**Kick-off: six-axis teaching arm for the desktop**

Colleges want a robot arm that students can program and guide by hand on an ordinary lab bench. We will build 150 a year and sell them through lab-equipment dealers. It is a premium classroom product: cost matters, but smooth motion and repairability come first, and any tooling must pay back at this volume.

**Work**
- Carry 0.6 kg, and hold it at full stretch for a whole lesson.
- Reach at least 350 mm from the base's upright axis to the tool face.
- Turn at 120°/s in the three joints nearest the base and at 180°/s in the other three.
- Base and tool turn at least 300° each way, all other joints at least 120°.
- Return to a taught point within 0.5 mm.
- Students teach it by hand, by keys on the arm, or from a computer over Ethernet.

**Place and connections**
- One unit, controls included, on at most 320 x 280 mm of bench, and no heavier than 16 kg.
- Runs from our 48 V DC supply and draws at most 260 W.
- Bolts to tables tapped M6 on a 25 mm grid.
- Tool face to ISO 9409-1-25-4-M4, with a four-pole M8 socket beside it giving 24 V at 0.5 A.
- Dry classrooms, IP20. No leads outside the arm.
- Students should see some of the works while it runs.

**Safety**
- A stop button on the unit, and a two-channel connection for the room's own stops. Either must cut motor power without relying on software.
- If power fails while the arm stands still, the tool may sag by 20 mm at most.
- With the power off, an adult must be able to push the arm off a person.

**Service**
- A dealer can replace any joint's drive with hand tools, without soldering.

# The design

## What the stretched arm asks

I estimate 3.85 kg beyond the shoulder joint J2, centred 0.206 m out. With the payload centred at the tool face, 0.377 m out, J2 must hold 3.85 × 9.81 × 0.206 + 0.6 × 9.81 × 0.377 = 10 N m. It must do so for a whole lesson, so this counts against the rated torque, not the peak.

J1 carries no weight about its axis. It swings about 0.4 kg m², and reaching 120°/s in 0.2 s takes 0.4 × 10.5 = 4.2 N m, without the rotor's own inertia.

## Reach, and an upper arm at one side

J2 stands 40 mm ahead of J1. Two links of 160 mm and 57 mm from J5 to the tool face give 40 + 160 + 160 + 57 = 417 mm.

The upper arm could be a fork round the shoulder and elbow, or a single beam beside them. A fork needs a second bearing at each joint and a second arm to align. I choose the beam: each joint then has one crossed roller bearing, and its drive goes in from one side. The forearm comes back into J1's plane.

## A drive with a hole through it

| Option | Result |
|---|---|
| Motors in the base, belts to the joints | 10 N m on a 50 mm pulley is 400 N of belt pull, and belts must cross every joint |
| Motor and planetary gear at each joint | 10 arcminutes of backlash is 1.1 mm at 377 mm, over the 0.5 mm allowed |
| Hollow strain wave gear, motor on the same axis | No gear backlash to speak of, and the wiring runs through the middle |

I take the third, at 100:1, in three sizes. A 17-bit encoder on the output resolves 0.02 mm at 417 mm.

The motor column is motor torque × 100 × 75% efficiency, less seal drag. Screw grip assumes 1.5 kN in each M3 output screw and a friction of 0.15.

| Joint | Needed, N m | Motor gives | Rated / peak | Screw grip |
|---|---|---|---|---|
| J1 | 4.2 | 16.3 | 16 / 35 | 42 |
| J2 | 10 | 16.3 | 16 / 35 | 42 |
| J3 | 4.2 (estimate) | 9.7 | 7.8 / 19 | 29 |
| J4 | 1.1 (estimate) | 3.2 | 3 / 7.5 | 22 |
| J5 | 0.5 (estimate) | 3.2 | 3 / 7.5 | 22 |
| J6 | 0.3, payload 50 mm off centre | 3.2 | 3 / 7.5 | 8 |

J6 has only three output screws, because the tool's pin hole takes the place of a fourth. Its margin over peak is thin, and rests on the assumed preload and friction: before release the grip must be measured, or J6's peak torque held lower. J1's bearing also sees about 12 N m of tilt from the stretched arm; the chosen supplier's moment rating must confirm it.

## Holding without power, yet giving way

A power-off friction brake needs a magnet that holds back its full clamping spring. Here that would be 60 N. Instead, a 3 mm pin drops into a six-toothed star on the rotor, and the solenoid fights only a 0.3 N spring.

The star sits between two bronze washers under a wave spring, so it slips. In the large size that is 2 × 0.18 × 60 N × 11 mm = 0.24 N m, or 24 N m at the joint. This is over twice J2's load and below the gear's 35 N m peak.

Six teeth leave at most 60° of rotor turn before the pin catches, or 0.6° at the joint.

## One loom inside

The narrowest output tube has a bore of 6.5 mm. A grey lead of 2.2 mm between two 1.3 mm supply wires measures 5.1 mm across. Separate phase and encoder leads for every joint further out would crowd the tubes, so each joint has its own drive board, and only power and a CAN bus pass on.

Under J1 the loom hangs in three turns of 22 mm radius. One turn of the base tightens them to about 3 × 22 / 4 = 16.5 mm, or opens them to 33 mm. No lead passes J6: the tool socket sits on the wrist.

## A steel frame under a light shell

The shell could carry the arm, but then every opening and joint in it would flex under the tool. I use a 5 mm plinth, four 20 mm posts and a 12 mm top plate, and let the shell only cover them. With the arm straight ahead, J2's 35 N m peak pulls a post with 35 / 0.09 / 2 = 194 N; with the arm turned diagonally, the worst post sees about 220 N.

The 120 mm power board and 85 mm computer lie end to end and take up 219 mm of the base's length. The rear shell comes off to reach the four M6 table screws, 75 by 175 mm apart.

## Stopping without software

Two relays in series feed the motor rail. Each coil runs through one contact of the stop button, one channel of the rear safety terminal and a small switch that the head of a table screw holds closed. Any open contact drops both relays, cuts the motor rail and lets the pins fall. The separate brake rail also feeds the bridges' gate supplies, so they go off too.

When the arm brakes, a 33 ohm resistor takes 54² / 33 = 88 W. It is rated for 50 W, so this must stay in short bursts. A thermal switch glued onto it opens one relay's coil at 90 °C, and so drops both.

## Making 150 a year

| Pieces | Material | Process and what it asks |
|---|---|---|
| Column, shoulder, upper arm, elbow, forearm, wrist | Aluminium A356 | Sand cast, seats machined; 1.5 mm stock, 4 mm link walls |
| Five arm covers | Tinted clear resin | Printed, 2 mm walls |
| Base shells | Resin | Printed, painted |
| Deck, band, caps, keys | PA12 | Powder printed, then painted or lacquered |
| Joint rings, tool flange, wrist bush | Aluminium 6061-T6 | Turned; all but the bush drilled |
| Motor cases, rear plates, encoder carriers | Aluminium 6061-T6 | Turned, drilled |
| Rotor shafts; output tubes | Stainless steel 420; 303 | Turned, seats ground |
| Brake stars; friction washers | Spring steel; phosphor bronze | Laser cut |
| Plinth, top plate | Steel S235 | Laser cut, drilled, tapped |
| Posts | Steel 11SMnPb30 | Sawn bar, tapped |
| Rear panel | Aluminium 5052-H32 | Laser cut, folded |
| Circuit boards | FR4 | Etched, reflowed |

Moulds for the covers would not pay back. Milling the hollow links from solid would waste most of each billet. The 420 shaft is magnetic, so it also serves as the magnets' yoke.

Bought parts include gears, motors, bearings, seals, encoders, solenoids, computer, fan, switches and connectors.

## Assembly and repair

1. Build, wire and run in each joint drive on the bench.
2. Build the frame with its boards and rear panel; add front shell, band and deck.
3. Join J1, shoulder and column, and bolt the column down.
4. Add J2 and the upper arm. Join elbow and forearm through J4, fit J3 and screw them to the upper arm. Add J5, the wrist, J6 and the tool flange. The looms are threaded plugs first; J6 is plugged in while it stands 20 mm short of its seat.
5. Fit the covers and caps, then the rear shell.

A drive comes out by screws and plugs. J4 is screwed in from behind J3, so J3 must come out first. J6 covers the screws between wrist and J5, so it must come out before J5.

## Check against the brief

| Target | Verdict |
|---|---|
| 0.6 kg, held for a lesson | Torque met: 10 of 16 N m at J2; heating to be tested |
| Reach 350 mm | Met: 417 mm |
| 120 and 180°/s | To be tested, as is smooth motion; motors turn at 2,000 and 3,000 rpm |
| Base and tool 300° | Met: 360° |
| Other joints 120° | Missed at J2, which leaves a finger 25 mm only up to about 110° back; see below. Met at J3, J4 and J5: 137° with room for a finger, 160° and 173° nominal |
| Return within 0.5 mm | To be tested |
| Teaching by hand, keys or computer | Keypad and ports provided; feel to be tested |
| 320 x 280 mm | Met: 284 x 246 mm |
| 16 kg | To be weighed: estimated at 12 kg from similar arms, while my sum of the parts gives 13.7 kg |
| 48 V, 260 W | To be tested: 5.4 A × 48 V = 259 W, and only while the controller holds the motors to 4 A |
| M6 table, tool face, M8 socket | Met in size: table screws 3 and 7 steps of 25 mm apart, four M4 on a 25 mm circle, four poles. The socket's 24 V at 0.5 A is to be tested; a wired tool needs slack in its lead for J6's turning |
| IP20, no outside leads | Leads met along the arm, but the enabling switch hangs on one from the base, which the buyer has still to be asked about; IP20 to be tested |
| Works visible | To be tested: drive boards lie behind the tinted clear covers |
| Stops without software | Met by the circuit; to be proved on the first unit |
| Sag 20 mm | To be tested: pin play in J2 to J5 adds up to about 8 mm, and slip comes on top |
| Pushed off by an adult | Not shown, and heavy: about 150 N at the wrist, so about 300 N at the elbow, half as far from J2. To be tested with adults; if it is too much, J2's clutch spring must be softer |
| Drive replaced by a dealer | Met; the column must be unbolted for J1, J3 must come out before J4, and J6 before J5 |
| Cost | Not costed; whether the casting patterns pay back at 150 a year must be worked out from quotes before they are ordered |

Weak spots, of which I accept the second and fourth:
- There are no hard stops. Leaning back 120°, J2 leaves 13 mm between elbow and column; at 135° they would meet. The folded forearm also meets the shoulder at about 150°. The controller must prevent both. Fingers could be crushed there, so before release J2 and J3 need fixed stops that leave a finger 25 mm, and the shoulder must change so that J2 still reaches 120°. With J2 28 mm ahead of J1 instead of 40, 160 × sin 60° − 28 − 42.5 − 43 = 25 mm would be left there, and 405 mm of reach. The shoulder's casting and cover have still to be shaped for that, and the stops sized for a joint that runs into them at 120°/s under its motor's peak, without harm to the gear. J3 can stop at 137°, where the half widths of shoulder and forearm leave 160 × sin 43° − 48.5 − 34 = 27 mm. With J2 leaning back, the forearm can still close on column and base within these stops, so while students are in reach the arm may move only behind a guard or with an enabling switch held, either one wired to the safety terminal. Each arm therefore comes with a three-position, two-channel enabling switch on a lead, and without bridges in the safety terminal, so it can't start with nothing wired there. Letting go of the switch is a stop, and the reset button must be pressed before the arm moves again.
- Motor power is held to 4 A, or 192 W, so six joints cannot all give full torque at full speed.
- The rubber feet only keep the arm upright until it is bolted down. Run loose, it could tip at a sudden stop, so two opposite table screws each close a switch in one relay's coil. An M6 x 16 that merely stands on the table keeps its head 16 − 5 − 2 = 9 mm above the plinth, beside the lever's hinged end, where the lever's spring should push the loose screw aside. A 10 mm head screwed home stands 5.5 − 5 = 0.5 mm short of the lever as drawn pressed. The lever must therefore reach nearer by that and by the screw's 0.3 mm of play in its 6.6 mm hole. That the screw then closes the switch, and a loose screw doesn't, is to be tested on the first unit. The switches tell that these two screws are in, not that they are tight, and don't watch the other two. Whichever way the arm leans, one of the two is over 100 mm from the edge it would tip on, and holds J2's 35 N m with less than 350 N.
- Printed covers need finishing by hand.
- The drive board's transistor and driver figures need checking on the first board.

The model does not have the changed shoulder, the fixed stops at J2 and J3 or the nearer switch levers yet, and leaves out the enabling switch and its lead.

design.py (build123d, millimetres) builds the pieces and their assembly, and ends with product, the parts list, where each made piece names the folder of its shop programs. Part 1 of 4:

FILE: design.py
"""Desktop six-axis teaching arm on its controller base."""

import functools
import math
from bisect import bisect
from itertools import accumulate
from types import SimpleNamespace as Sizes

from build123d import *


# ---------------------------------------------------------------- axes and pose
DECK_Z, J1_Z = 128, 213
J2_AHEAD, J2_Z = 40, 285
UPPER_ARM, FOREARM = 160, 160
J2_OUT, J3_OUT, J4_OUT, J5_OUT, J6_OUT = 46.5, 39.5, 106.5, 41.5, 44.5  # output faces, along each axis from the origin of its link
J6_ASIDE = 75
J1_TURN, J2_LEAN, FOREARM_DIP = -44, 30, 22.5
RING_W, RING_GAP = 5, 0.5  # bright ring, and the running gap behind it
RING_D = {1: 83, 2: 89, 3: 78, 4: 66}
TOOL_RING_D, TOOL_RING_W, TOOL_BOSS_D, TOOL_FACE = 62, 5.5, 31.5, 12.5
TOOL_CIRCLE, TOOL_PILOT, TOOL_RECESS, TOOL_PIN = 25, 16, 5, 4  # ISO 9409-1-25-4-M4: boss h8, recess and pin hole H7
PORT_ANGLE, PORT_Z, PORT_SEAT = 115, 17, (12.5, 1.2)  # the tool's M8 socket (IEC 61076-2-104) and its spot face, on the wrist's far side

# Link frames: Z along the pitch axis towards the caps (on the wrist, away from them), X along the link or its neck.
AT_SHOULDER = Rot(0, 0, J1_TURN) * Rot(90, 0, 0) * Pos(-J2_AHEAD, J2_Z) * Rot(0, 0, -90)
AT_ARM = AT_SHOULDER * Rot(0, 0, 180 + J2_LEAN)
AT_ELBOW = AT_ARM * Pos(UPPER_ARM, 0) * Rot(0, 0, 90 - J2_LEAN + FOREARM_DIP)
AT_FOREARM = AT_ELBOW * Pos(FOREARM, 0) * Rot(0, 0, 180)
AT_WRIST = AT_FOREARM * Rot(0, 0, -90 - FOREARM_DIP) * Pos(0, 0, J6_ASIDE) * Rot(180, 0, 0)
UP, DOWN, FLIP = Location(), Rot(180, 0, 0), Rot(180, 0, 0)
NECK_TURN = 30  # the shoulder's neck lies this far round from straight down

# Joint frames: Z out of the output face. CASE turns with the motor, OUTPUT with the driven side.
CASE = {1: Pos(0, 0, J1_Z), 2: AT_SHOULDER * Pos(0, 0, J2_OUT) * Rot(0, 0, NECK_TURN), 3: AT_ELBOW * Pos(0, 0, J3_OUT),
        4: AT_ELBOW * Pos(J4_OUT, 0, 0) * Rot(0, 90, 0) * Rot(0, 0, 30), 5: AT_FOREARM * Pos(0, 0, J5_OUT),
        6: AT_WRIST * Pos(J6_OUT, 0, 0) * Rot(0, 90, 0) * Rot(0, 0, 180)}
OUTPUT = {1: CASE[1] * Rot(0, 0, J1_TURN), 2: AT_ARM * Pos(0, 0, J2_OUT), 3: AT_ARM * Pos(UPPER_ARM, 0, J3_OUT), 4: CASE[4] * Rot(0, 0, 150),
          5: AT_WRIST * Pos(0, 0, J6_ASIDE - J5_OUT) * Rot(0, 180, 0), 6: CASE[6] * Rot(0, 0, 22.5)}

# ---------------------------------------------------------------- links and covers
CAST_WALL, CAST_FILLET, COVER_WALL, SEAM_GAP, STOCK = 4, 3.5, 2, 0.3, 1.5  # STOCK is cast on what gets machined
# A hub is a drum about Z, from its back to its face, that flows into a neck along X.
# drum: (z, radius). neck: (x, centre y, half width in y, half width in z).
# seam: the cover's edge lies at this level, then rounds a corner and leans away
HUBS = {
    "shoulder": Sizes(face=J2_OUT - RING_GAP, back=-55, end=J2_Z - J1_Z - RING_W, blend=20, drum=[(46, 44.5), (0, 48.5), (-55, 42)],
                      neck=[(67, J2_AHEAD, 42.5, 42.5), (45, 36, 45, 42.5), (19, 26, 47.5, 41), (-5, 14, 40, 38)],
                      seam=Sizes(level=-9, corner=39, radius=20, lean=20, turn=NECK_TURN)),
    "elbow": Sizes(face=J3_OUT - RING_GAP, back=-46, end=J4_OUT - RING_GAP, blend=12, drum=[(39, 39.5), (0, 42.5), (-46, 38.5)],
                   neck=[(106, 0, 33.5, 33.5), (65, 0, 33.5, 33), (20, 0, 34.5, 32)], seam=Sizes(level=-4, corner=46, radius=30, lean=25, turn=0)),
    "forearm": Sizes(face=J5_OUT - RING_GAP, back=-35.5, end=FOREARM - J4_OUT - RING_W, blend=7, drum=[(41, 31), (0, 35.5), (-35.5, 32)],
                     neck=[(48.5, 0, 33.5, 33.5), (25, 0, 34, 33), (5, 0, 31, 31)], seam=Sizes(level=-4, corner=37.5, radius=8, lean=3, turn=0)),
    "wrist": Sizes(face=J6_ASIDE - J5_OUT, back=-38, end=J6_OUT - RING_GAP, blend=5, drum=[(33.5, 31), (0, 35.5), (-38, 32)],
                   neck=[(44, 0, 30.5, 30.5), (25, 0, 30.5, 30.5), (5, 0, 29, 29)], seam=Sizes(level=0, corner=90, radius=5, lean=10, turn=0)),
}
CAP_Z = 109  # face of the upper arm's cover, under the caps
ARM_DRUMS = [(0, [(51.5, 45), (80, 49.5), (CAP_Z, 45)]), (UPPER_ARM, [(44.5, 39.5), (78, 43), (CAP_Z, 39.5)])]
ARM_WAIST = [(15, 41.5, 52, 91), (55, 39, 49, 78), (100, 36.5, 47.5, 69), (145, 33, 46, 76)]  # x, half width, back, front
ARM_BLEND, ARM_FLOOR = 9, 6
ARM_SEAM = [(-60, 80), (-20, 80), (12, 75), (45, 63), (85, 59), (122, 62), (155, 75), (180, 77), (215, 77)]  # x, z
ARM_ROOF, ARM_ROOF_T, ARM_BOX = [(46, 71.5), (72, 64.5), (112, 64.5), (122, 66.5)], 3.5, 22  # x, z; the waist is a closed box of this half width
ARM_CLIP_X, ARM_CLIP_Z = 130, 55  # the boss under the loom's clip
WRIST_FLOOR = 5
CAP_D = {"shoulder": 89, "elbow": 78, "wrist": 63}
CAP_H, CAP_RIM, CAP_COLLAR, CAP_SNAPS = 3.5, 5, 6, 6
CAP_DISH = {"shoulder": 6, "elbow": 5.5, "wrist": 4}
CAP_PAD = 0.36  # the centre pad's width over the cap's
CAP_NOTCH = {"shoulder": 0, "elbow": 0, "wrist": -90}  # where a blade lifts each cap; its peg stands a quarter turn on
CAP_PEG, CAP_PEG_OUT = (2.5, 2), 2.9  # diameter and length of the peg that clocks a cap, and how far it stands outside the collar
KEY_SWITCH_H, KEY_TRAVEL, KEYPAD_PLUG = 3, 0.25, (-18, 7.5)  # the centre switch and the sockets under the keypad
TOUCH_R, TOUCH_D, TOUCH_H, TOUCH_LEAN = 18.5, 8, 6.3, 16  # the four arrows are touch keys, each over a pad of conductive foam
KEYPAD_Z, KEYPAD_D, KEYPAD_SCREWS = -30.5, 47, [(x, y) for x in (-9, 9) for y in (-17, 17)]
TAB_ANGLES, TAB_DROP = {"elbow": (180, 75, -75), "forearm": (180, 100, -100)}, 4.5  # radial cover screws
TAB_INSET, TAB_T, TAB_PLAY = 5.5, 4, 0.1  # the tabs' outer faces are milled to one circle, which centres the cover
LUG_BORE, LUG_SPIGOT = (5.3, 1.5), (5, 1.2)  # the other covers stand with spigots in counterbores round their screws
HUB_LUGS = {"shoulder": [(37.5, NECK_TURN + a) for a in (60, 180, 300)], "wrist": [(25.5, 90), (25.5, 270)]}  # radius and angle of the cover screws
ARM_LUGS, ARM_LUG_Z = [(0, 34, a) for a in (60, 180, 300)] + [(UPPER_ARM, 28.5, a) for a in (0, 120, 240)], 84  # under the caps
NECK_RING = {1: Sizes(circle=75, count=8, pilot=66, long=11), 4: Sizes(circle=59, count=6, pilot=50, long=9)}  # J1 and J4 are screwed from behind

COLUMN = [(58.5, 132), (51.5, 139.5), (47, 150), (44.5, 163), (43.3, 182), (43, J1_Z - RING_GAP)]  # radius, z
COLUMN_CIRCLE, COLUMN_SCOOP, COLUMN_SEAT, COLUMN_PILOT = 102, 9.5, 129.5, 88

# ---------------------------------------------------------------- base
BASE_X, FOOT_H, PLINTH_T = -6.5, 2, 5
FLOOR_Z = FOOT_H + PLINTH_T
BASE_ROWS = [(FLOOR_Z, 134, 116), (35, 139.5, 121), (70, 142, 123), (100, 139.5, 121), (DECK_Z, 133, 115)]  # z, half length, half width
BASE_FULL = 4  # 2 would be an ellipse in plan
PLINTH, SHELL_WALL, SHELL_FLANGE = (129, 114), 3, (122, 104)
SLOPE, SLOPE_R, SLOPE_X = 45, 62, -65
BAND_W, BAND_H, DECK_T = 8, 6.3, 3
STOP_AT, BUTTONS = (70.5, 68), [(-128, -45), (-114, -45)]
DECK_SCREWS = [(-70, -100), (-70, 100)]
REAR_SCREWS, REAR_SEAT = [(-65, 25), (65, 25)], 2.5  # y, z of the rear shell's two sunken screws, and the wall under their heads
# Inside the base, and its rear face
TOP_Z, TOP_T, TOP_PLATE = 117, 12, (-77, 98, 106)  # upper face, thickness; from x, to x, half width
POST_D, POST_CHAMFER, POSTS = 20, 0.5, [(x, y) for x in (-45, 45) for y in (-84, 84)]
BENCH_HOLES = [(x, y) for x in (0, 75) for y in (-87.5, 87.5)]  # clearance holes for a table tapped M6 on a 25 mm grid; all lie open when the rear shell is off
BOLT_SWITCHES, BOLT_SWITCH_HOLES = [(BENCH_HOLES[0], 0), (BENCH_HOLES[3], 180)], [(8.7, 8), (8.7, 15)]  # two opposite table screws and the turn of the switch beside each; its own screws
FOOT, FOOT_INSET, FOOT_ANGLES = (30, 6), 3.7, (25, 70, 110, 155, 205, 250, 290, 335)  # rubber strips along the plinth's rim
TOP_CLIP_X, TOP_TONGUE = -58, 30  # the loom's clip under the top plate; half width of the tongue that backs the rear panel
COIL_R, COIL_PITCH, COIL_TURNS = 22, 9, 3  # under J1 the loom hangs in a loose coil, which winds and unwinds as the arm turns
CLIP_AXIS, CLIP_REACH, CLIP_T = 3.7, 8, 2  # a P-clip: the cable's height over its seat and distance from its screw; its two tabs together
SHELL_ANGLES = (126, 100, -126, -100)  # the front shell's screws
SHELL_PEGS, SHELL_PEG = [(-108, 11), (108, 11)], (3, 5)  # y, z of the pegs by which the rear shell enters the front one; their diameter and length
PEG_PLAY, PEG_SLOT = 0.4, 5.4  # the near peg enters a round hole; the far one a slot, which lets the shells differ in width by 1.2 each way
DECK_STUDS = [(80, -43), (80, 43)]
VENT, VENTS = (36, 5), [(-92, y) for y in (-66, -56, -46, 46, 56, 66)]
PANEL_X, PANEL_T, PANEL_HALF, PANEL_TOP, PANEL_FOOT, WINDOW_TOP = 121, 2, 46, 116, 18, 99
PANEL_SCREWS, PANEL_EAR, CLINCH_HOLE = [(108, -30), (108, 30)], 14, 4.2
BOARD_Z, PCB_T = FLOOR_Z + 8, 1.6
COMPUTER_AT, COMPUTER_HOLES = (76.5, -10), [(x, y) for x in (-39, 19) for y in (-24.5, 24.5)]
PORTS = [(-17.75, 16, 13.5), (1, 13.3, 15.6), (19, 13.3, 15.6)]  # RJ45 and two double USB A: y on the computer, width, height
POWER_AT, POWER_SIZE, POWER_HOLES = (-40, 0), (120, 80), [(x, y) for x in (-56, 56) for y in (-36, 36)]
POWER_PLUGS = {"supply": (53, 25), "stop": (53, 11), "computer": (53, -7.5), "fan": (53, -24), "J1": (16, -33), "arm": (-11, -33), "resistor": (4, 33),
               "outside stop": (20, 33), "start": (-53, -10), "reset": (-53, -22), "heat": (35, 33), "front bolt": (35, -33), "rear bolt": (45, 33)}
RESISTOR_AT, RESISTOR_HOLES = (0, 60), [(-20, -10.7), (20, 10.7)]
INLET_AT, SWITCH_AT, FUSE_AT, SAFETY_AT, FAN_AT, TERMINAL_AT = (31, 24), (31, 45), (11, 45), (23, 67), (-18, 57), (0, 88)  # y, z on the rear panel
INLET_THREAD, INLET_FLAT = 16, 7  # the inlet is M12, T-coded (IEC 61076-2-111); a flat on its M16 x 1.5 bush keeps it from turning
FAN_HOLES, TERMINAL_HOLES, SAFETY_HOLES, SAFETY_SIZE = [(a, b) for a in (-16, 16) for b in (-16, 16)], (-33, 33), (-13, 13), (16, 11)

# ---------------------------------------------------------------- joint modules: all
RATIO = 100
SPLINE_T, CASE_FLANGE, WEB_T, SPIGOT = 9, 5, 6, 2.5
BEARING_W, LIP, PLATE_T, FLAT, TUBE_WALL, TUBE_STEP = 5, 1.5, 5, 0.5, 0.75, 0.4
SLIP, GLUE, SEAT, JOURNAL, PRESS = 0.04, 0.06, 0.02, 0.01, 0.03  # on diameter: play of a pilot, a bonded seat and a bearing seat (G7); over size of a ground journal (m5; the tube's is as much under) and a press fit
# Three seals keep the grease in the gear: a lip on the rotor shaft, a lip on the output tube, and an O-ring under the circular spline.
# The lips take 0.007 to 0.012 N m from a motor; through a gear of 75% efficiency, 16.3, 9.7 and 3.2 N m are left at the joints.
SEAL_W, SEAL_WALL, SEAL_BITE, SEAL_LEDGE = 3, 3, 0.15, 1  # the shaft seals' width and section, their lips' overlap, and the ledge that one stops on
CORD, GLAND_W, GLAND_DEEP, CUP_DEEP = 1.5, 2, 1.15, 1.5  # the O-ring and its groove (ISO 3601-2); how far the cup's floor lies ahead of the circular spline
SPRING_ROOM, SPRING_FREE, SPRING_BITE = 0.9, 2.3, 0.2  # fitted and free height of the wave washer that preloads the rotor bearings; how far a wave washer is drawn into each seat
# The brake star slips between two bronze washers, which are keyed to the rotor and squeezed by a wave spring. At a friction of 0.18 the three
# sizes slip at 24, 11 and 6 N m on the joint: over twice what weight asks, and under the reducer's peak.
STAR_T, FRICTION_T, FRICTION_W, FRICTION_FLAT, CLUTCH_ROOM, CLUTCH_FREE = 1.5, 0.5, 3, 0.8, 1.5, 2.7
KEEPER_T, KEEPER_W, GROOVE_W, GROOVE_DEEP = 0.6, 1.8, 0.7, 0.4  # the retaining ring behind them
BRAKE_STROKE, BRAKE_PIN, BRAKE_THREAD, BRAKE_NOSE, LEAD_HOLE, SLEEVE_LONG = 2, 3, 5, 7.5, 4, 10.5
PLATE_ANGLES, PILLARS = (30, 150, 270), [(x, y) for x in (-9.6, 9.6) for y in (-11.8, 11.8)]
READER_GAP, ENCODER_T, READ_GAP, CARRIER_D, CARRIER_T, CARRIER_NOTCH = 4, 3, 0.5, 36, 1.5, 10
CARRIER_GAP, CARRIER_FLOOR, FLOAT = 5, 0.6, 1  # the tube slides in its rear bearing: it has 1 of room, and the lengths between them stray by 0.7 at worst
GUIDE_D, GUIDE_LONG, GUIDE_IN, GUIDE_R, GUIDE_ANGLES = 2.5, 16, 3.7, 15.3, (32, 212)  # two dowels in the rear plate centre the reader and the carrier on the motor
DRIVE_D, DRIVE_BORE, DRIVE_NOTCH = 41, 9, (23, 6)  # a notch at each side lets a lead by: its distance and radius
RIM_SOCKET, CENTRE_SOCKET, SIDE_SOCKET = 16.5, -8.2, 14.6  # mouths on a drive board's back: bus in and bus on along X, motor and encoders along Y
PLUG_W = 5  # both plugs of a loom (Hirose DF61, 2.3 thick; JST SH, 2.8 thick) are under 5.8 across their corners, and the narrowest tube is 6.5


def module(**given):
    """One size of joint. Depths run back from the output face."""
    m = Sizes(**given)
    m.spline_at = m.reducer - SPLINE_T
    m.floor_at = m.spline_at - CUP_DEEP
    m.hub_at = m.floor_at + 0.5
    m.nose_at = m.hub_at + SEAL_W + 0.3
    m.web_at = m.reducer + CASE_FLANGE
    m.stator_at = m.reducer + 8
    m.stator_end = m.stator_at + m.stator_long
    m.magnet_at, m.magnet_end = m.stator_at + 1.5, m.stator_end - 1
    m.star_at = m.magnet_end + CLUTCH_ROOM + FRICTION_T
    m.keeper_at = m.star_at + STAR_T + FRICTION_T
    m.case_end = m.keeper_at + 3
    m.plate_end = m.case_end + PLATE_T
    m.reader_end = m.plate_end + READER_GAP + PCB_T
    m.carrier_at = m.reader_end + CARRIER_GAP
    m.steady_end = m.reader_end + READ_GAP + ENCODER_T + FLOAT + m.steady_w
    m.tube_end = m.steady_end + CARRIER_FLOOR
    m.board_at = m.carrier_at + CARRIER_T + m.drive_gap  # 2.9 or more over the carrier's boss, for parts 1.6 high
    m.land, m.o_ring = m.tube + 1, m.gear + 9
    m.case, m.seat, m.nose, m.brake_r = m.pilot - 0.5, m.shaft + 2, m.shaft - 0.2, m.bearing / 2 + 3.3
    m.lead_r, m.encoder_r, m.rotor_bore = m.brake_r + 3.1, m.brake_r - 5, m.tube + 1.5
    m.front_angles = [360 * k / m.count for k in range(m.count)]
    m.rear_angles = [a + 180 / m.count for a in m.front_angles]
    m.keep_angles, m.dowel_angle = (90 / m.count, 180 + 90 / m.count), 90 + 90 / m.count
    m.out_angles = [360 * (k + 0.5) / m.out_count for k in range(m.out_count)]
    return m


LARGE = module(name="Large", size=17, flange=70, circle=63, count=8, pilot=56, reducer=24, gear=43, output=46, out_circle=37, out_count=10, out_pilot=26,
               stator=48, stator_long=20, magnet=28, shaft=17, bearing=26, bearing_no=6803, tube=12, steady=18, steady_w=4, steady_no="6701", clutch_t=0.35, clutch_n=60,
               preload_t=0.38, preload_n=68, motor_nm=0.23, watts=90, rated=16, peak=35, drive_gap=6, grams=dict(reducer=470, stator=135, magnet=38, steady=3.1))
MEDIUM = module(name="Medium", size=14, flange=64, circle=58, count=6, pilot=51, reducer=22, gear=36, output=41, out_circle=32, out_count=8, out_pilot=22,
                stator=43, stator_long=16, magnet=25, shaft=15, bearing=24, bearing_no=6802, tube=10, steady=15, steady_w=4, steady_no="6700", clutch_t=0.25, clutch_n=30,
                preload_t=0.3, preload_n=44, motor_nm=0.14, watts=55, rated=7.8, peak=19, drive_gap=6, grams=dict(reducer=360, stator=88, magnet=24, steady=1.9))
SMALL = module(name="Small", size=11, flange=54, circle=48, count=6, pilot=42, reducer=19, gear=28, output=33, out_circle=24, out_count=8, out_pilot=16,
               stator=34, stator_long=11, magnet=20, shaft=12, bearing=21, bearing_no=6801, tube=8, steady=12, steady_w=3.5, steady_no="MR128", clutch_t=0.18, clutch_n=19,
               preload_t=0.2, preload_n=21, motor_nm=0.05, watts=22, rated=3, peak=7.5, drive_gap=5, grams=dict(reducer=225, stator=38, magnet=10, steady=1.1))
MODULE = {1: LARGE, 2: LARGE, 3: MEDIUM, 4: SMALL, 5: SMALL, 6: SMALL}
J4_SCREWS = (150, 30, 270, 330)  # the first is reached through the hole in the elbow's back

PITCH = {2: 0.4, 2.5: 0.45, 3: 0.5, 4: 0.7, 5: 0.8, 6: 1, 8: 1.25}
CLEAR = {2: 2.4, 2.5: 2.9, 3: 3.4, 4: 4.5, 5: 5.5, 6: 6.6}
HEAD = {2: (3.8, 1.5), 2.5: (4.5, 2), 3: (5.5, 2.5), 4: (7, 3), 5: (8.5, 4)}  # ISO 4762: across the head, and its key
COUNTERBORE = {2.5: 5.3, 3: 6}  # for those heads; they leave 0.85 of wall in the J4 ring and 0.75 in the tool's boss
DOWEL, DOWEL_TIGHT, DOWEL_EASY = 3, 2.98, 3.3  # a pilot centres each piece and screws carry its torque; the dowel only clocks it, in an easy hole
DOWEL_IN = 4  # how far a dowel reaches into a reducer's output


# ================================================================ outer shapes
def curve(points, column=1):
    """The smooth curve through a few (x, y, ...) rows."""
    xs = [p[0] for p in points]
    terms = [(p[column] / math.prod(p[0] - x for x in xs if x != p[0]), [x for x in xs if x != p[0]]) for p in points]
    return lambda at: sum(weight * math.prod(at - x for x in others) for weight, others in terms)


def drum(profile, x0, dome):
    """Distance from a barrel about Z at x0, closed by a dome below its profile."""
    radius, low = curve(profile), min(z for z, _ in profile)

    def distance(x, y, z):
        r = radius(max(z, low - dome))
        return (((math.hypot(x - x0, y) / r) ** 4 + (max(low - z, 0) / dome) ** 4) ** 0.25 - 1) * r
    return distance


def neck(rows):
    """Distance from an oval tube along X, closed by a dome inside the drum."""
    centre, wide, deep = (curve(rows, k) for k in (1, 2, 3))
    root = rows[-1][0]

    def distance(x, y, z):
        at = max(x, root - 40)
        return (math.hypot((y - centre(at)) / wide(at), z / deep(at), (max(root - x, 0) / 30) ** 2) - 1) * deep(at)
    return distance


def waist(rows):
    """Distance from the bar of rounded section that runs between the upper arm's drums."""
    wide, back, front = (curve(rows, k) for k in (1, 2, 3))

    def distance(x, y, z):
        at = min(max(x, -20), UPPER_ARM + 20)
        half, past = (front(at) - back(at)) / 2, max(rows[0][0] - x, x - rows[-1][0], 0) / 25
        return ((abs(y / wide(at)) ** 3.5 + abs((z - back(at)) / half - 1) ** 3.5 + past ** 3.5) ** (1 / 3.5) - 1) * 1.3 * half
    return distance


def blended(radius, *bodies):
    """The bodies run into each other with a fillet."""
    def distance(*p):
        d = bodies[0](*p)
        for other in bodies[1:]:
            e = other(*p)
            d = min(d, e) - max(1 - abs(d - e) / (1.5 * radius), 0) ** 3 * radius / 4
        return d
    return distance


def sewn(faces):
    solid = Solid(Shell(faces))
    return solid if solid.volume > 0 else Solid.cast(solid.wrapped.Reversed())


def lofted(rings, within=0.15):
    """A smooth solid through closed sections, each a list of as many points."""
    side = Face.make_surface_from_array_of_points([ring + ring[:1] for ring in rings], tol=within, min_deg=3)
    ends = [Face(Wire([e])) for e in side.edges() if e.is_closed]
    return sewn([side, *ends])


def moved(p, way, by):
    return p[0] + way[0] * by, p[1] + way[1] * by, p[2] + way[2] * by


def landed(distance, p):
    """The point of a body's skin that is nearest to p, and the way that the skin faces there."""
    d = distance(*p)
    rise = [(distance(*moved(p, axis, 0.05)) - d) / 0.05 for axis in ((1, 0, 0), (0, 1, 0), (0, 0, 1))]
    steep = math.hypot(*rise)
    return moved(p, rise, -d / steep ** 2), [r / steep for r in rise]


def evenly(line, count):
    """So many points at even steps along a line of points."""
    run = [0, *accumulate(map(math.dist, line, line[1:]))]
    spots = [(min(bisect(run, s := run[-1] * k / (count - 1)), len(line) - 1), s) for k in range(count)]
    return [moved(line[i - 1], moved(line[i], line[i - 1], -1), (s - run[i - 1]) / (run[i] - run[i - 1])) for i, s in spots]


def sections(distance, hinge, stations, count, points=64):
    """Evenly spaced sections of a body, from planes that fan about a line along Y. stations: (angle, reach, y) of a point inside each."""
    def edge(start, way):
        while (d := distance(*start)) < -0.01:
            start = moved(start, way, min(-d, 4))
        return start

    rings, turns = [], [2 * math.pi * k / points for k in range(points)]
    for angle, reach, y in stations:
        c, s = math.cos(math.radians(angle)), math.sin(math.radians(angle))
        middle = (hinge[0] - reach * c, y, hinge[1] - reach * s)
        rings.append([edge(middle, (c * math.cos(t), math.sin(t), s * math.cos(t))) for t in turns])
    for _ in range(5):
        rings = list(zip(*(evenly(line, count) for line in zip(*rings))))
        rings[1:-1] = [[landed(distance, [sum(v) / 4 for v in zip(a[k], c[k], b[k - 1], b[(k + 1) % points])])[0] for k in range(points)]
                       for a, b, c in zip(rings, rings[1:], rings[2:])]
    return [[(p, landed(distance, p)[1]) for p in ring] for ring in rings]


def walled(rings, wall, ends):
    """The loft through these sections, less a wall. ends: the axes (0 to 2) that its two flat ends face along."""
    kept = [ends[0], *[None] * (len(rings) - 2), ends[1]]
    return lofted([[moved(p, [0 if i == axis else v for i, v in enumerate(way)], -wall) for p, way in ring] for ring, axis in zip(rings, kept)])


def hub_shape(name):
    h = HUBS[name]
    return blended(h.blend, drum(h.drum, 0, 18), neck(h.neck))


@functools.cache
def hub_sections(name):
    h = HUBS[name]
    hinge = (h.end + 4, h.face + 4)
    reach = lambda a: 1 / math.hypot(math.cos(math.radians(a)) / hinge[0], math.sin(math.radians(a)) / hinge[1])
    stations = [(a, reach(a), h.neck[0][1] * (a / 90) ** 3) for a in range(0, 91, 3)]
    return sections(hub_shape(name), hinge, stations, 56)


def arm_shape():
    return blended(ARM_BLEND, waist(ARM_WAIST), *(drum(profile, x, 14) for x, profile in ARM_DRUMS))


@functools.cache
def arm_sections():
    reach = lambda a: (abs(math.cos(math.radians(a)) / 80) ** 4 + (math.sin(math.radians(a)) / 46) ** 4) ** -0.25
    return sections(arm_shape(), (UPPER_ARM / 2 + 3, CAP_Z + 3), [(a, reach(a), 0) for a in range(0, 181, 3)], 84)


@functools.cache
def hub_body(name, wall=0):
    """A hub's whole skin, or the room inside a wall; it runs a little past the hub's face and neck."""
    return walled(hub_sections(name), wall, (2, 0))


@functools.cache
def arm_body(wall=0):
    """The upper arm's whole skin, or the room inside a wall."""
    return walled(arm_sections(), wall, (2, 2))


def hub_side(name, side, gap=0.0):
    """All that lies on the casting's side (1) or the cover's side (-1) of a hub's seam."""
    seam = HUBS[name].seam
    level, corner = seam.level + side * gap, seam.corner + side * gap
    foot = (corner + (level + 100) * math.tan(math.radians(seam.lean)), -100)
    with BuildPart() as room:
        with BuildSketch(Plane.XZ.rotated((0, 0, seam.turn))):
            with BuildLine():
                FilletPolyline((-100, level), (corner, level), foot, radius=seam.radius)
                Polyline(foot, *([(200, -100), (200, 100), (-100, 100)] if side > 0 else [(-100, -100)]), (-100, level))
            make_face()
        extrude(amount=130, both=True)
    return room.part


def arm_side(side, gap=0.0):
    """All that lies on the cover's side (1) or the casting's side (-1) of the upper arm's seam."""
    line = [(x, z + side * gap) for x, z in ARM_SEAM]
    with BuildPart() as room:
        with BuildSketch(Plane.XZ):
            with BuildLine():
                Spline(*line)
                Polyline(line[-1], (260, line[-1][1]), (260, side * 200), (-100, side * 200), (-100, line[0][1]), line[0])
            make_face()
        extrude(amount=120, both=True)
    return room.part


def block(x0, x1, y0, y1, z0, z1):
    return Solid.make_box(x1 - x0, y1 - y0, z1 - z0, Plane((x0, y0, z0)))


def plan_point(turn, half_length, half_width):
    c, s = math.cos(turn), math.sin(turn)
    k = (abs(c) ** BASE_FULL + abs(s) ** BASE_FULL) ** (-1 / BASE_FULL)
    return BASE_X + half_length * k * c, half_width * k * s


def plan(z, half_length, half_width, points=120):
    """The base's outline at one height."""
    return [(*plan_point(2 * math.pi * k / points, half_length, half_width), z) for k in range(points)]


@functools.cache
def base_body(wall=0):
    long, wide = curve(BASE_ROWS, 1), curve(BASE_ROWS, 2)
    heights = [FLOOR_Z - 2 + k * 16 for k in range(9)]
    return lofted([plan(z, long(z) - wall, wide(z) - wall) for z in heights], 0.03)


def deck_height(x, drop=0.0):
    """Height of the deck's top at x, or of the surface that lies drop beneath it."""
    r, lean = SLOPE_R - drop, math.radians(SLOPE)
    run = max(SLOPE_X - x, 0)
    bend = min(run, r * math.sin(lean))
    return DECK_Z - SLOPE_R + math.sqrt(r * r - bend * bend) - (run - bend) * math.tan(lean)


def under_deck(drop=0.0):
    """All that lies more than drop beneath the deck's top."""
    foot = SLOPE_X - (SLOPE_R - drop) * math.sin(math.radians(SLOPE))
    top = lambda x: (x, deck_height(x, drop))
    with BuildPart() as room:
        with BuildSketch(Plane.XZ):
            with BuildLine():
                ThreePointArc(top(SLOPE_X), top((SLOPE_X + foot) / 2), top(foot))
                Polyline(top(foot), top(-170), (-170, -10), (170, -10), top(170), top(SLOPE_X))
            make_face()
        extrude(amount=150, both=True)
    return room.part


def rim_points(inset, drop, points=96):
    """The line that runs round the deck, inset from the shells' top edge and drop beneath the deck's top."""
    long, wide, line = curve(BASE_ROWS, 1), curve(BASE_ROWS, 2), []
    for k in range(points):
        z = DECK_Z
        for _ in range(12):
            x, y = plan_point(2 * math.pi * k / points, long(z), wide(z))
            z = deck_height(x, BAND_H)
        x, y = plan_point(2 * math.pi * k / points, long(z) - inset, wide(z) - inset)
        line.append((x, y, deck_height(x, drop)))
    return line


def rim_ring(corners):
    """A frame round the deck whose section has these (inset, drop) corners."""
    lines = [Edge.make_spline(line := rim_points(*c), periodic=True, parameters=list(range(len(line) + 1))) for c in corners]
    return sewn([Face.make_surface_from_curves(a, b) for a, b in zip(lines, lines[1:] + lines[:1])])


def turned(*profile):
    """A body of revolution about Z from (radius, z) corners."""
    return Solid.revolve(Face(Wire.make_polygon([(r, 0, z) for r, z in profile])), 360, Axis.Z)


def rod(d, z0, z1):
    return Solid.make_cylinder(d / 2, z1 - z0, Plane((0, 0, z0)))


def cone(d0, d1, z0, z1):
    return turned((0, z0), (d0 / 2, z0), (d1 / 2, z1), (0, z1))


def polar(r, angle, z=0):
    return r * math.cos(math.radians(angle)), r * math.sin(math.radians(angle)), z


def seen_from(link, frame):
    """A frame of the product in a link's own coordinates."""
    return link.inverse() * frame


# ================================================================ holes
def hole(place, d, depth, kind="drill", thread=0, lead=0, sink=0, pitch=0):
    """A hole that enters at place and runs against its Z. kind: drill, flat, tap or ream. A blind tapped or reamed one gives
    the length of its thread or fit; lead is what it passes above its mouth, sink is its countersink, and pitch that of a fine thread."""
    return Sizes(place=place, d=d, depth=depth, kind=kind, thread=thread, lead=lead, sink=sink, pitch=pitch or PITCH.get(d, 0))


def blind_tap(place, d, length):
    return hole(place, d, round(length + 3 * PITCH[d], 1), "tap", length)


def pilot_drill(h):
    return {"tap": round(h.d - h.pitch, 2), "ream": round(h.d - 0.2, 1)}.get(h.kind, h.d)


def drill(holes):
    """Takes the holes out of the part that is being built."""
    for h in holes:
        r, core = h.d / 2, pilot_drill(h) / 2
        mouth = [(h.sink / 2, h.lead + 0.01), (h.sink / 2, 0), (r, r - h.sink / 2)] if h.sink else [(r, h.lead + 0.01)]
        foot = [(r, -h.thread), (core, -h.thread), (core, -h.depth), (0, -h.depth - 0.6 * core)] if h.thread else [(r, -h.depth), (0, -h.depth)]
        h.cutter = h.place * turned((0, h.lead + 0.01), *mouth, *foot)
    add([h.cutter for h in holes], mode=Mode.SUBTRACT)


def ring_of(r, angles, z, flip=False):
    """Places on a circle, facing up or down."""
    return [Pos(*polar(r, a, z)) * Rot(180 * flip, 0, 0) for a in angles]


def revolved(*profile):
    """Adds a turned body to the part that is being built."""
    add(turned(*profile))


# ================================================================ joint modules, each about its output face
def case_holes(m):
    """From the front of the flange, and from the rear end."""
    flange = lambda angles: ring_of(m.circle / 2, angles, -m.reducer)
    front = [hole(p, CLEAR[3], CASE_FLANGE) for p in flange(m.front_angles + (m.rear_angles if m is not MEDIUM else []))]
    front += [hole(p, 2.5, CASE_FLANGE, "tap") for p in flange(m.keep_angles)] + [hole(p, DOWEL_TIGHT, CASE_FLANGE, "ream") for p in flange([m.dowel_angle])]
    groove = [hole(Pos(0, m.lead_r, -m.case_end) * FLIP, LEAD_HOLE + 0.5, m.case_end - m.stator_end, "flat")] * (m is SMALL)  # room for the lead sleeve
    return front, [blind_tap(p, 2, 6) for p in plate_screws(m, -m.case_end)] + groove


def plate_screws(m, z):
    return ring_of(m.stator / 2 + 1.9, PLATE_ANGLES, z, flip=True)


def case_outline(m):
    """Outside and inside, each from the rear end to the front."""
    front, pilot, body, bore, seat = LIP - m.reducer, m.pilot / 2 - SLIP / 2, m.case / 2, (m.stator + GLUE) / 2, (m.bearing + SEAT) / 2
    spigot, land, wall = m.gear / 2 + 3 - SLIP / 2, -m.web_at - WEB_T, 0.5 - m.stator_at
    floor, seal = BEARING_W + SPRING_ROOM - m.stator_at, m.shaft / 2 + SEAL_WALL
    outside = [(body - 0.3, -m.case_end), (body, 0.3 - m.case_end), (body, land - 1), (pilot, land), (pilot, -m.web_at), (m.flange / 2, -m.web_at),
               (m.flange / 2, -m.reducer), (spigot, -m.reducer), (spigot, front - 0.4), (spigot - 0.4, front)]
    inside = [(bore + 0.3, -m.case_end), (bore, 0.3 - m.case_end), (bore, -m.stator_at), (bore - 1.5, -m.stator_at), (bore - 1.5, wall), (seat + 0.4, wall),
              (seat, wall + 0.4), (seat, floor), (seal - SEAL_LEDGE, floor), (seal - SEAL_LEDGE, front - SEAL_W), (seal, front - SEAL_W), (seal, front - 0.5), (seal + 0.3, front)]
    return outside, inside


def make_motor_case(m):
    outside, inside = case_outline(m)
    with BuildPart() as case:
        revolved(*outside, *inside[::-1])
        add(make_sleeve(m.o_ring + CORD + GLAND_W, m.o_ring + CORD - GLAND_W, -m.reducer - GLAND_DEEP, -m.reducer), mode=Mode.SUBTRACT)
        drill(sum(case_holes(m), []))
    return case.part


def plate_outline(m):
    """Outside and inside, each from the motor's side to the rear."""
    spigot, seat, inner = (m.stator + GLUE - SLIP) / 2, (m.bearing + SEAT) / 2, LIP - m.case_end
    outside = [(spigot - 0.3, inner), (spigot, inner - 0.3), (spigot, -m.case_end), (m.case / 2, -m.case_end), (m.case / 2, -m.plate_end)]
    inside = [(seat + 0.4, inner), (seat, inner - 0.4), (seat, inner - BEARING_W), (seat - 1.25, inner - BEARING_W), (seat - 1.25, -m.plate_end)]
    return outside, inside


def pillar_places(depth):
    return [Pos(x, y, -depth) * FLIP for x, y in PILLARS]


def plate_holes(m):
    at = lambda x, y: Pos(x, y, -m.plate_end) * FLIP
    return [*(hole(p, CLEAR[2], PLATE_T) for p in plate_screws(m, -m.plate_end)), *(hole(p, 2, PLATE_T + LIP, "tap") for p in pillar_places(m.plate_end)),
            hole(at(m.brake_r, 0), BRAKE_THREAD, PLATE_T + LIP, "tap"), hole(at(0, m.lead_r), LEAD_HOLE, PLATE_T + LIP),
            *(hole(p, GUIDE_D - SEAT, GUIDE_IN + 0.7, "ream", GUIDE_IN) for p in ring_of(GUIDE_R, GUIDE_ANGLES, -m.plate_end, flip=True))]


def make_rear_plate(m):
    outside, inside = plate_outline(m)
    with BuildPart() as plate:
        revolved(*outside, *inside[::-1])
        drill(plate_holes(m))
    return plate.part


def shaft_outline(m, stock=0):
    """From the wave generator's end to the encoder's. stock is left on the journals for grinding."""
    nose, journal, seat, collar = m.nose / 2, (m.shaft + JOURNAL) / 2 + stock, m.seat / 2, m.seat / 2 + 1
    front, shoulder, rear, end = -m.nose_at, -m.stator_at, LIP - m.case_end, READ_GAP - m.plate_end - READER_GAP
    return [(nose - 0.3, front), (nose, front - 0.3), (nose, 2 - m.reducer), (journal, LIP - m.reducer), (journal, shoulder), (seat, shoulder),
            (seat, shoulder - 0.5), (collar, shoulder - 0.5), (collar, -m.magnet_at), (seat, -m.magnet_at), (seat, rear), (journal, rear),
            (journal, rear - BEARING_W), (nose, rear - BEARING_W - 0.5), (nose, end + 0.3), (nose - 0.3, end)]


def shaft_flats(m):
    """Height over the axis, from z, to z: for the wave generator, which stops on its flat's end, and for the friction washers."""
    return [(m.nose / 2 - FLAT, 2 - m.reducer, -m.spline_at), (m.seat / 2 - FRICTION_FLAT, LIP - m.case_end - 1, -m.magnet_end)]


def shaft_groove(m):
    """For the retaining ring: diameter, from z, to z."""
    rear = -m.keeper_at - KEEPER_T
    return m.seat - 2 * GROOVE_DEEP, rear, rear + GROOVE_W


def make_rotor_shaft(m):
    """Of magnetic steel that swells little with heat: it is the yoke of the magnet ring that is bonded onto it."""
    outside, bore = shaft_outline(m), m.rotor_bore / 2
    with BuildPart() as shaft:
        revolved(*outside, (bore, outside[-1][1]), (bore, outside[0][1]))
        add([block(high, m.seat, -m.seat, m.seat, z0, z1) for high, z0, z1 in shaft_flats(m)], mode=Mode.SUBTRACT)
        add(make_sleeve(m.seat + 1, *shaft_groove(m)), mode=Mode.SUBTRACT)
    return shaft.part


def star_sketch(m):
    """Six teeth for the brake pin, round a bore that turns on the shaft."""
    with BuildSketch(mode=Mode.PRIVATE) as star:
        Circle(m.brake_r - 2)
        with PolarLocations(m.brake_r - 1.5, 6, start_angle=30):
            Rectangle(4, 3)
        Circle(m.seat / 2 + 0.1, mode=Mode.SUBTRACT)
    return star.sketch


def friction_sketch(m):
    with BuildSketch(mode=Mode.PRIVATE) as washer:
        Circle(m.seat / 2 + FRICTION_W)
        with BuildSketch(mode=Mode.PRIVATE) as bore:
            Circle(m.seat / 2 + 0.1)
            split(bisect_by=Plane.YZ.offset(m.seat / 2 - FRICTION_FLAT + 0.1), keep=Keep.BOTTOM)
        add(bore.sketch, mode=Mode.SUBTRACT)
    return washer.sketch


def make_friction_washer(m):
    sketch = friction_sketch(m)
    with BuildPart() as washer:
        extrude(sketch, FRICTION_T, dir=(0, 0, 1))
    return washer.part


def make_retaining_ring(m):
    groove = shaft_groove(m)[0]
    with BuildPart() as ring:
        add(make_sleeve(groove + 2 * KEEPER_W, groove, 0, KEEPER_T))
        add(block(0, m.seat, -0.5, 0.5, -1, 1), mode=Mode.SUBTRACT)
    return ring.part


def make_brake_star(m):
    sketch = star_sketch(m)
    with BuildPart() as star:
        extrude(sketch, STAR_T, dir=(0, 0, 1))
    return star.part


def make_sleeve(outer, inner, z0, z1):
    with BuildPart() as sleeve:
        with BuildSketch(Plane.XY.offset(z0)):
            Circle(outer / 2)
            Circle(inner / 2, mode=Mode.SUBTRACT)
        extrude(amount=z1 - z0)
    return sleeve.part


def tube_outline(m, stock=0):
    """From the encoder's end to the flexspline's. stock is left on the two seats and the seal's land for grinding."""
    rear, body, land, front = (m.tube - JOURNAL) / 2 + stock, m.tube / 2 + TUBE_STEP, m.land / 2 + stock, (m.tube + PRESS) / 2 + stock
    end, shoulder, nose = -m.tube_end, -m.reader_end - READ_GAP, -SPIGOT - 0.5
    return [(m.tube / 2 - 0.2, end), (rear, end + 0.3), (rear, shoulder), (body, shoulder), (body, -m.nose_at - 0.5), (land, -m.nose_at), (land, -m.floor_at),
            (front, -m.floor_at), (front, nose - 0.3), (m.tube / 2 - 0.2, nose)]


def make_output_tube(m):
    """Shields the loom from the rotor, and brings the output's angle back to the encoder. The flexspline holds one end; the other floats in a ball bearing."""
    outside, bore = tube_outline(m), m.tube / 2 - TUBE_WALL
    with BuildPart() as tube:
        revolved(*outside, (bore, outside[-1][1]), (bore, outside[0][1] + 0.2), (bore + 0.2, outside[0][1]))
    return tube.part


def carrier_outline(m):
    """Outside and inside, each from the encoder's side to the rear."""
    front, seat, boss = -m.carrier_at, (m.steady - JOURNAL) / 2, m.steady / 2 + 1.5
    floor, end = -m.steady_end, -m.tube_end
    outside = [(CARRIER_D / 2, front), (CARRIER_D / 2, front - CARRIER_T), (boss, front - CARRIER_T), (boss, end)]
    return outside, [(seat + 0.3, front), (seat, front - 0.3), (seat, floor), (seat - 0.8, floor), (seat - 0.8, end)]


def carrier_holes(m):
    return [hole(Pos(x, y, -m.carrier_at), CLEAR[2], CARRIER_T) for x, y in PILLARS] + [
        hole(p, GUIDE_D + SEAT, CARRIER_T, "ream") for p in ring_of(GUIDE_R, GUIDE_ANGLES, -m.carrier_at)]


def make_encoder_carrier(m):
    """Holds the output tube's rear bearing. Its four notches pass the brake solenoid and the leads, whichever way it goes on."""
    outside, inside = carrier_outline(m)
    with BuildPart() as carrier:
        revolved(*outside, *inside[::-1])
        with BuildSketch(Plane.XY.offset(-m.carrier_at)):
            with PolarLocations(m.brake_r + 5, 4):
                SlotCenterToCenter(10, CARRIER_NOTCH)
        extrude(amount=-CARRIER_T, mode=Mode.SUBTRACT)
        drill(carrier_holes(m))
    return carrier.part


def make_wave_washer(outer, wide, thick, room):
    """Three waves, drawn a little into the two faces that press it."""
    rise = (room - thick) / 2 + SPRING_BITE
    line = lambda r, z: Edge.make_spline([polar(r, a, room / 2 + z + rise * math.cos(math.radians(3 * a))) for a in range(0, 360, 10)], periodic=True)
    lines = [line(r, side * thick / 2) for r, side in ((outer / 2 - wide, -1), (outer / 2, -1), (outer / 2, 1), (outer / 2 - wide, 1))]
    with BuildPart() as washer:
        add(sewn([Face.make_surface_from_curves(a, b) for a, b in zip(lines, lines[1:] + lines[:1])]))
    return washer.part


def make_preload_washer(m):
    return make_wave_washer(m.bearing - 0.3, 2.2, m.preload_t, SPRING_ROOM)


def make_clutch_spring(m):
    return make_wave_washer(m.seat + 2 * FRICTION_W - 0.2, 2.5, m.clutch_t, CLUTCH_ROOM)


def make_stator(m):
    """Lamination stack between two potted winding heads."""
    z0, z1, r, bore = -m.stator_end, -m.stator_at, m.stator / 2, m.magnet / 2 + 0.4
    with BuildPart() as stator:
        revolved((bore + 1, z1), (r, z1), (r, z0 + 2), (r - 0.3, z0 + 2), (r - 0.3, z0), (bore + 1, z0), (bore, z0 + 2), (bore, z1 - 2))
    return stator.part


def make_magnet_ring(m):
    return make_sleeve(m.magnet, m.seat + GLUE, -m.magnet_end, -m.magnet_at)


def make_bearing_ring(bore, outer, wide, inner):
    """Balls and shields are left out"""
    r0, r1 = bore / 2, outer / 2
    race = r0 + 0.32 * (r1 - r0)
    with BuildPart() as ring:
        if inner:
            revolved((r0, 0), (race, 0), (race, wide), (r0, wide))
        else:
            revolved((race + 0.25, 0), (r1 - 0.3, 0), (r1, 0.3), (r1, wide - 0.3), (r1 - 0.3, wide), (race + 0.25, wide))
    return ring.part


def make_rotor_bearing(m, inner):
    return make_bearing_ring(m.shaft, m.bearing, BEARING_W, inner)


def make_tube_bearing(m, inner):
    """The balls are drawn as a ridge on the inner ring, in the outer ring's groove"""
    plain, middle = make_bearing_ring(m.tube, m.steady, m.steady_w, inner), m.steady_w / 2
    root, crest = m.tube / 2 + 0.3, m.steady / 2 - (0.65 if inner else 0.55)
    with BuildPart() as ring:
        add(plain)
        add(turned((root, middle - crest + root), (crest, middle), (root, middle + crest - root)), mode=Mode.ADD if inner else Mode.SUBTRACT)
    return ring.part


def make_shaft_seal(shaft):
    """Drawn free, with its lip towards the grease; its steel insert is left out"""
    r, rim = shaft / 2, shaft / 2 + SEAL_WALL + 0.04
    with BuildPart() as seal:
        revolved((r + 0.6, 0), (rim - 0.3, 0), (rim, 0.3), (rim, SEAL_W), (rim - 1, SEAL_W), (rim - 1, 1), (r + 1.1, 1), (r + 0.5, 2.5), (r - SEAL_BITE, 2.1))
    return seal.part


def make_o_ring(m):
    with BuildPart() as ring:
        Torus((m.o_ring + CORD) / 2, CORD / 2)
    return ring.part


def output_taps(m):
    return [hole(p, 3, 7, "flat") for p in ring_of(m.out_circle / 2, m.out_angles, 0)]


def spline_taps(m):
    return [hole(p, 3, 7, "flat") for p in ring_of(m.circle / 2, m.rear_angles, -m.reducer, flip=True)]


def make_output_ring(m):
    """Inner ring of the crossed roller bearing, ordered with an easy hole for the dowel. It is drawn as one with its rollers"""
    r, middle, end = m.output / 2, -m.floor_at / 2 - 1, 0.5 - m.floor_at
    with BuildPart() as ring:
        revolved((m.out_pilot / 2 + 0.4, 0), (r, 0), (r, middle + 2.2), (r + 2.2, middle), (r, middle - 2.2), (r, end), (m.out_pilot / 2, end), (m.out_pilot / 2, -0.4))
        drill(output_taps(m) + [hole(Pos(m.out_circle / 2, 0), DOWEL_EASY, DOWEL_IN + 0.5, "flat", sink=DOWEL_EASY + 0.6)])
    return ring.part


def make_bearing_housing(m):
    """Outer ring of the crossed roller bearing."""
    r, middle = m.output / 2 + 0.2, -m.floor_at / 2 - 1
    with BuildPart() as ring:
        revolved((r, -1.5), (m.case / 2, -1.5), (m.case / 2, -m.spline_at), (r, -m.spline_at), (r, middle - 2.05), (r + 2.05, middle), (r, middle + 2.05))
    return ring.part


def make_circular_spline(m):
    at = lambda angles: ring_of(m.circle / 2, angles, -m.spline_at)
    bore, recess = m.gear / 2 + 0.1, m.gear / 2 + 3
    with BuildPart() as spline:
        revolved((bore, -m.spline_at), (m.flange / 2, -m.spline_at), (m.flange / 2, -m.reducer), (recess, -m.reducer), (recess, 2 - m.reducer), (bore, 2 - m.reducer))
        drill([hole(p, CLEAR[3], SPLINE_T) for p in at(m.front_angles)] + [hole(p, CLEAR[2.5], SPLINE_T) for p in at(m.keep_angles)] + spline_taps(m))
    return spline.part


def make_flexspline(m):
    """Drawn round and without teeth, as is the circular spline"""
    bore, r, floor = m.tube / 2, m.gear / 2, -m.floor_at
    with BuildPart() as cup:
        revolved((bore, -SPIGOT - 0.5), (m.out_pilot / 2, -SPIGOT - 0.5), (m.out_pilot / 2, floor + 0.5), (r, floor + 0.5), (r, 2 - m.reducer),
                 (r - 0.5, 2 - m.reducer), (r - 0.5, floor), (bore + 0.1, floor), (bore, floor + 0.4))
    return cup.part

def make_wave_generator(m):
    """Its hub has a seat for the seal on the output tube."""
    seal = m.land + 2 * SEAL_WALL
    with BuildPart() as cam:
        with BuildSketch(Plane.XY.offset(2 - m.reducer)):
            Ellipse(m.gear / 2 - 0.55, m.gear / 2 - 0.95)
            with BuildSketch(mode=Mode.PRIVATE) as bore:
                Circle((m.nose - PRESS) / 2)
                split(bisect_by=Plane.YZ.offset(m.nose / 2 - FLAT + SLIP / 2), keep=Keep.BOTTOM)
            add(bore.sketch, mode=Mode.SUBTRACT)
        extrude(amount=SPLINE_T - 3)
        add(rod(seal + 3, -m.hub_at - SEAL_W, -m.hub_at))
        drill([hole(Pos(0, 0, -m.hub_at), seal, SEAL_W, "flat", sink=seal + 0.6)])
    return cam.part


def make_gap_seal(m):
    """Drawn free: it is stretched onto the bearing, and its lip is pressed back by the ring."""
    r = m.case / 2
    with BuildPart() as seal:
        revolved((0.975 * r, -5.5), (r + 2.2, -5.5), (r + 2.8, -3), (r + 1.2, -2.6), (r + 3.2, -0.3), (r + 2.6, 0.4), (r - 0.2, -1.7), (0.975 * r, -1.7))
    return seal.part


def make_reader(m):
    """Reads the rotor's ring on one side and the output tube's on the other."""
    with BuildPart() as reader:
        with BuildSketch(Plane.XY.offset(-m.reader_end)):
            Circle(19)
            Circle(m.tube / 2 + 1, mode=Mode.SUBTRACT)
            with Locations((m.brake_r + 3, 0)):
                SlotOverall(16, 10, mode=Mode.SUBTRACT)
            with Locations((0, 19)):
                Circle(5.5, mode=Mode.SUBTRACT)
            with Locations(*PILLARS):
                Circle(1.1, mode=Mode.SUBTRACT)
            with Locations(*ring_of(GUIDE_R, GUIDE_ANGLES, 0)):
                Circle((GUIDE_D + SLIP) / 2, mode=Mode.SUBTRACT)
        extrude(amount=PCB_T)
    return reader.part


def encoder_screw(m, rotor):
    """The set screw's hole, from the rim of the rotor's ring or the output's to its bore."""
    depth, bore = (m.plate_end + READER_GAP - READ_GAP - ENCODER_T / 2, m.nose) if rotor else (m.reader_end + READ_GAP + ENCODER_T / 2, m.tube)
    return hole(Pos(m.encoder_r, 0, -depth) * Rot(0, 90, 0), 2, m.encoder_r - bore / 2 + 0.2, "flat")


def make_rotor_encoder(m):
    """Its hub stops on the rear bearing's inner ring, which sets the gap to the reader."""
    bore, hub, front, rear = (m.nose + SLIP) / 2, m.shaft / 2 + 1.25, LIP - m.case_end - BEARING_W, READ_GAP - m.plate_end - READER_GAP
    with BuildPart() as ring:
        revolved((bore + 0.3, front), (hub, front), (hub, rear + ENCODER_T), (m.encoder_r, rear + ENCODER_T), (m.encoder_r, rear), (bore, rear), (bore, front - 0.6))
        drill([encoder_screw(m, True)])
    return ring.part


def make_output_encoder(m):
    """It stops on the tube's shoulder, and stands clear of the tube's bearing."""
    front = -m.reader_end - READ_GAP
    with BuildPart() as ring:
        add(make_sleeve(2 * m.encoder_r, m.tube + JOURNAL, front - ENCODER_T, front))
        drill([encoder_screw(m, False)])
    return ring.part


def make_brake_solenoid():
    """Its nose screws into the rear plate and guides the pin up to the star; a spring of 0.3 N inside drives the pin out.
    Its 12 V coil gets the whole 48 V for 50 ms, and then pulls 1.3 N or more across the stroke; a quarter duty holds it."""
    bore, nose = BRAKE_PIN / 2 + 0.03, BRAKE_THREAD / 2
    with BuildPart() as coil:
        revolved((bore, -BRAKE_NOSE), (nose, -BRAKE_NOSE), (nose, 0), (4.5, 0), (4.5, 11), (0, 11), (0, 9), (2.3, 9), (2.3, 1), (bore, 1))
    return coil.part


def make_brake_pin():
    """Drawn pulled back, as under power; without it, it drops into the star."""
    r, tip = BRAKE_PIN / 2, -BRAKE_NOSE - 0.5
    with BuildPart() as pin:
        revolved((0, tip), (r - 0.3, tip), (r, tip + 0.3), (r, 1 + BRAKE_STROKE), (2.25, 1 + BRAKE_STROKE), (2.25, 9), (0, 9))
    return pin.part


def ring_outline(joint):
    """A bright ring, outside from the reducer's side to the link's."""
    m, r = MODULE[joint], RING_D[joint] / 2
    rear = (m.out_pilot - SLIP) / 2
    front = (NECK_RING[joint].pilot - SLIP) / 2 if joint in NECK_RING else rear
    top = RING_W + SPIGOT
    return [(rear - 0.4, -SPIGOT), (rear, 0.4 - SPIGOT), (rear, 0), (r - 0.3, 0), (r, 0.3), (r, RING_W - 0.3), (r - 0.3, RING_W), (front, RING_W), (front, top - 0.4), (front - 0.4, top)]


def neck_screws(joint, z):
    n = NECK_RING[joint]
    return ring_of(n.circle / 2, [360 * (k + 0.5) / n.count for k in range(n.count)], z, flip=True)


def ring_holes(joint):
    """All from the reducer's side."""
    m, thick = MODULE[joint], RING_W + SPIGOT * (joint in NECK_RING)
    holes = [hole(p, CLEAR[3], thick) for p in ring_of(m.out_circle / 2, m.out_angles, 0, flip=True)]
    holes += [hole(p, DOWEL_TIGHT, thick, "ream") for p in ring_of(m.out_circle / 2, [0], 0, flip=True)]
    if joint in NECK_RING:
        holes += [hole(p, CLEAR[2.5], RING_W) for p in neck_screws(joint, 0)] + [hole(p, COUNTERBORE[2.5], 2.6, "flat") for p in neck_screws(joint, 0)]
        holes += [hole(p, DOWEL_TIGHT, RING_W, "ream") for p in ring_of(NECK_RING[joint].circle / 2, [0], 0, flip=True)]
    return holes


def ring_bore(joint):
    bore, top = MODULE[joint].tube / 2 + 1, RING_W + SPIGOT
    return [(bore + 1, top), (bore, top - 1), (bore, -SPIGOT)]


def make_ring(joint):
    with BuildPart() as ring:
        revolved(*ring_outline(joint), *ring_bore(joint))
        drill(ring_holes(joint))
    return ring.part


BUSH_BORE = [(6.5, SPIGOT), (5.5, SPIGOT - 1), (5.5, -SPIGOT)]


def bush_outline():
    r, top = (SMALL.out_pilot - SLIP) / 2, SPIGOT
    return [(r - 0.4, -top), (r, 0.4 - top), (r, top - 0.4), (r - 0.4, top)]


def make_wrist_bush():
    """Centres the wrist on J5"""
    with BuildPart() as bush:
        revolved(*bush_outline(), *BUSH_BORE)
    return bush.part


def flange_outline():
    rear, r, boss = (SMALL.out_pilot - SLIP) / 2, TOOL_RING_D / 2, TOOL_BOSS_D / 2
    return [(rear - 0.4, -SPIGOT), (rear, 0.4 - SPIGOT), (rear, 0), (r - 0.3, 0), (r, 0.3), (r, TOOL_RING_W - 0.3), (r - 0.3, TOOL_RING_W), (boss, TOOL_RING_W),
            (boss, TOOL_FACE - 0.3), (boss - 0.3, TOOL_FACE)]


def flange_screws(z):
    """Three hold the flange to the reducer; the tool's pin hole has the fourth place."""
    return ring_of(SMALL.out_circle / 2, SMALL.out_angles[2::2], z)


def flange_holes():
    """From the tool's side, and from the reducer's."""
    on_circle = lambda angles: ring_of(TOOL_CIRCLE / 2, angles, TOOL_FACE)
    front = [hole(p, CLEAR[3], TOOL_FACE) for p in flange_screws(TOOL_FACE)] + [hole(p, COUNTERBORE[3], TOOL_FACE - 7, "flat") for p in flange_screws(TOOL_FACE)]
    front += [blind_tap(p, 4, 7) for p in on_circle(SMALL.out_angles[1::2])] + [hole(p, TOOL_PIN, 6, "ream", 5) for p in on_circle(SMALL.out_angles[:1])]
    return front, [hole(p, DOWEL_TIGHT, DOWEL_IN + 0.7, "ream", DOWEL_IN) for p in ring_of(SMALL.out_circle / 2, [0], 0, flip=True)]


def flange_bore():
    recess, floor = TOOL_PILOT / 2, TOOL_FACE - TOOL_RECESS
    return [(recess + 0.3, TOOL_FACE), (recess, TOOL_FACE - 0.3), (recess, floor), (0, floor)]


def make_tool_flange():
    with BuildPart() as flange:
        revolved(*flange_outline(), *flange_bore(), (0, -SPIGOT))
        drill(sum(flange_holes(), []))
    return flange.part


def make_tool_socket():
    """A shell with a hexagon and an M8 x 0.5 thread behind it, round the contact carrier and its solder cups."""
    with BuildPart() as socket:
        add(hexagon(10, 0, 2))
        revolved((0, -8), (2.3, -8), (2.3, -5), (4, -5), (4, 0), (4.8, 0), (4.8, 7), (4, 7), (4, 0.5), (2.8, 0.5), (2.8, 6.5), (0, 6.5))
        add(make_sleeve(8, 5.6, 0.5, 3), mode=Mode.SUBTRACT)
        drill([hole(Pos(*polar(1.6, a, 6.5)), 1, 5, "flat") for a in (15, 165, 235, 305)])
    return socket.part


def make_round_board(d, holes, cuts=()):
    """cuts: x, y and radius of each larger opening."""
    with BuildPart() as board:
        with BuildSketch():
            Circle(d / 2)
            for x, y, r in [*((x, y, 1.1) for x, y in holes), *cuts]:
                with Locations((x, y)):
                    Circle(r, mode=Mode.SUBTRACT)
        extrude(amount=PCB_T)
    return board.part


def make_drive_board():
    return make_round_board(DRIVE_D, PILLARS, [(0, 0, DRIVE_BORE / 2), *((0, side * DRIVE_NOTCH[0], DRIVE_NOTCH[1]) for side in (-1, 1))])


def make_keypad_board():
    return make_round_board(KEYPAD_D, [(x, -y) for x, y in KEYPAD_SCREWS])


def make_grommet():
    r, lip = DRIVE_BORE / 2, 0.8
    with BuildPart() as grommet:
        revolved((r - 0.4, -lip), (r + 0.7, -lip), (r + 0.7, 0), (r, 0), (r, PCB_T), (r + 0.7, PCB_T), (r + 0.7, PCB_T + lip), (r - 0.4, PCB_T + lip), (r - 1, PCB_T), (r - 1, 0))
    return grommet.part
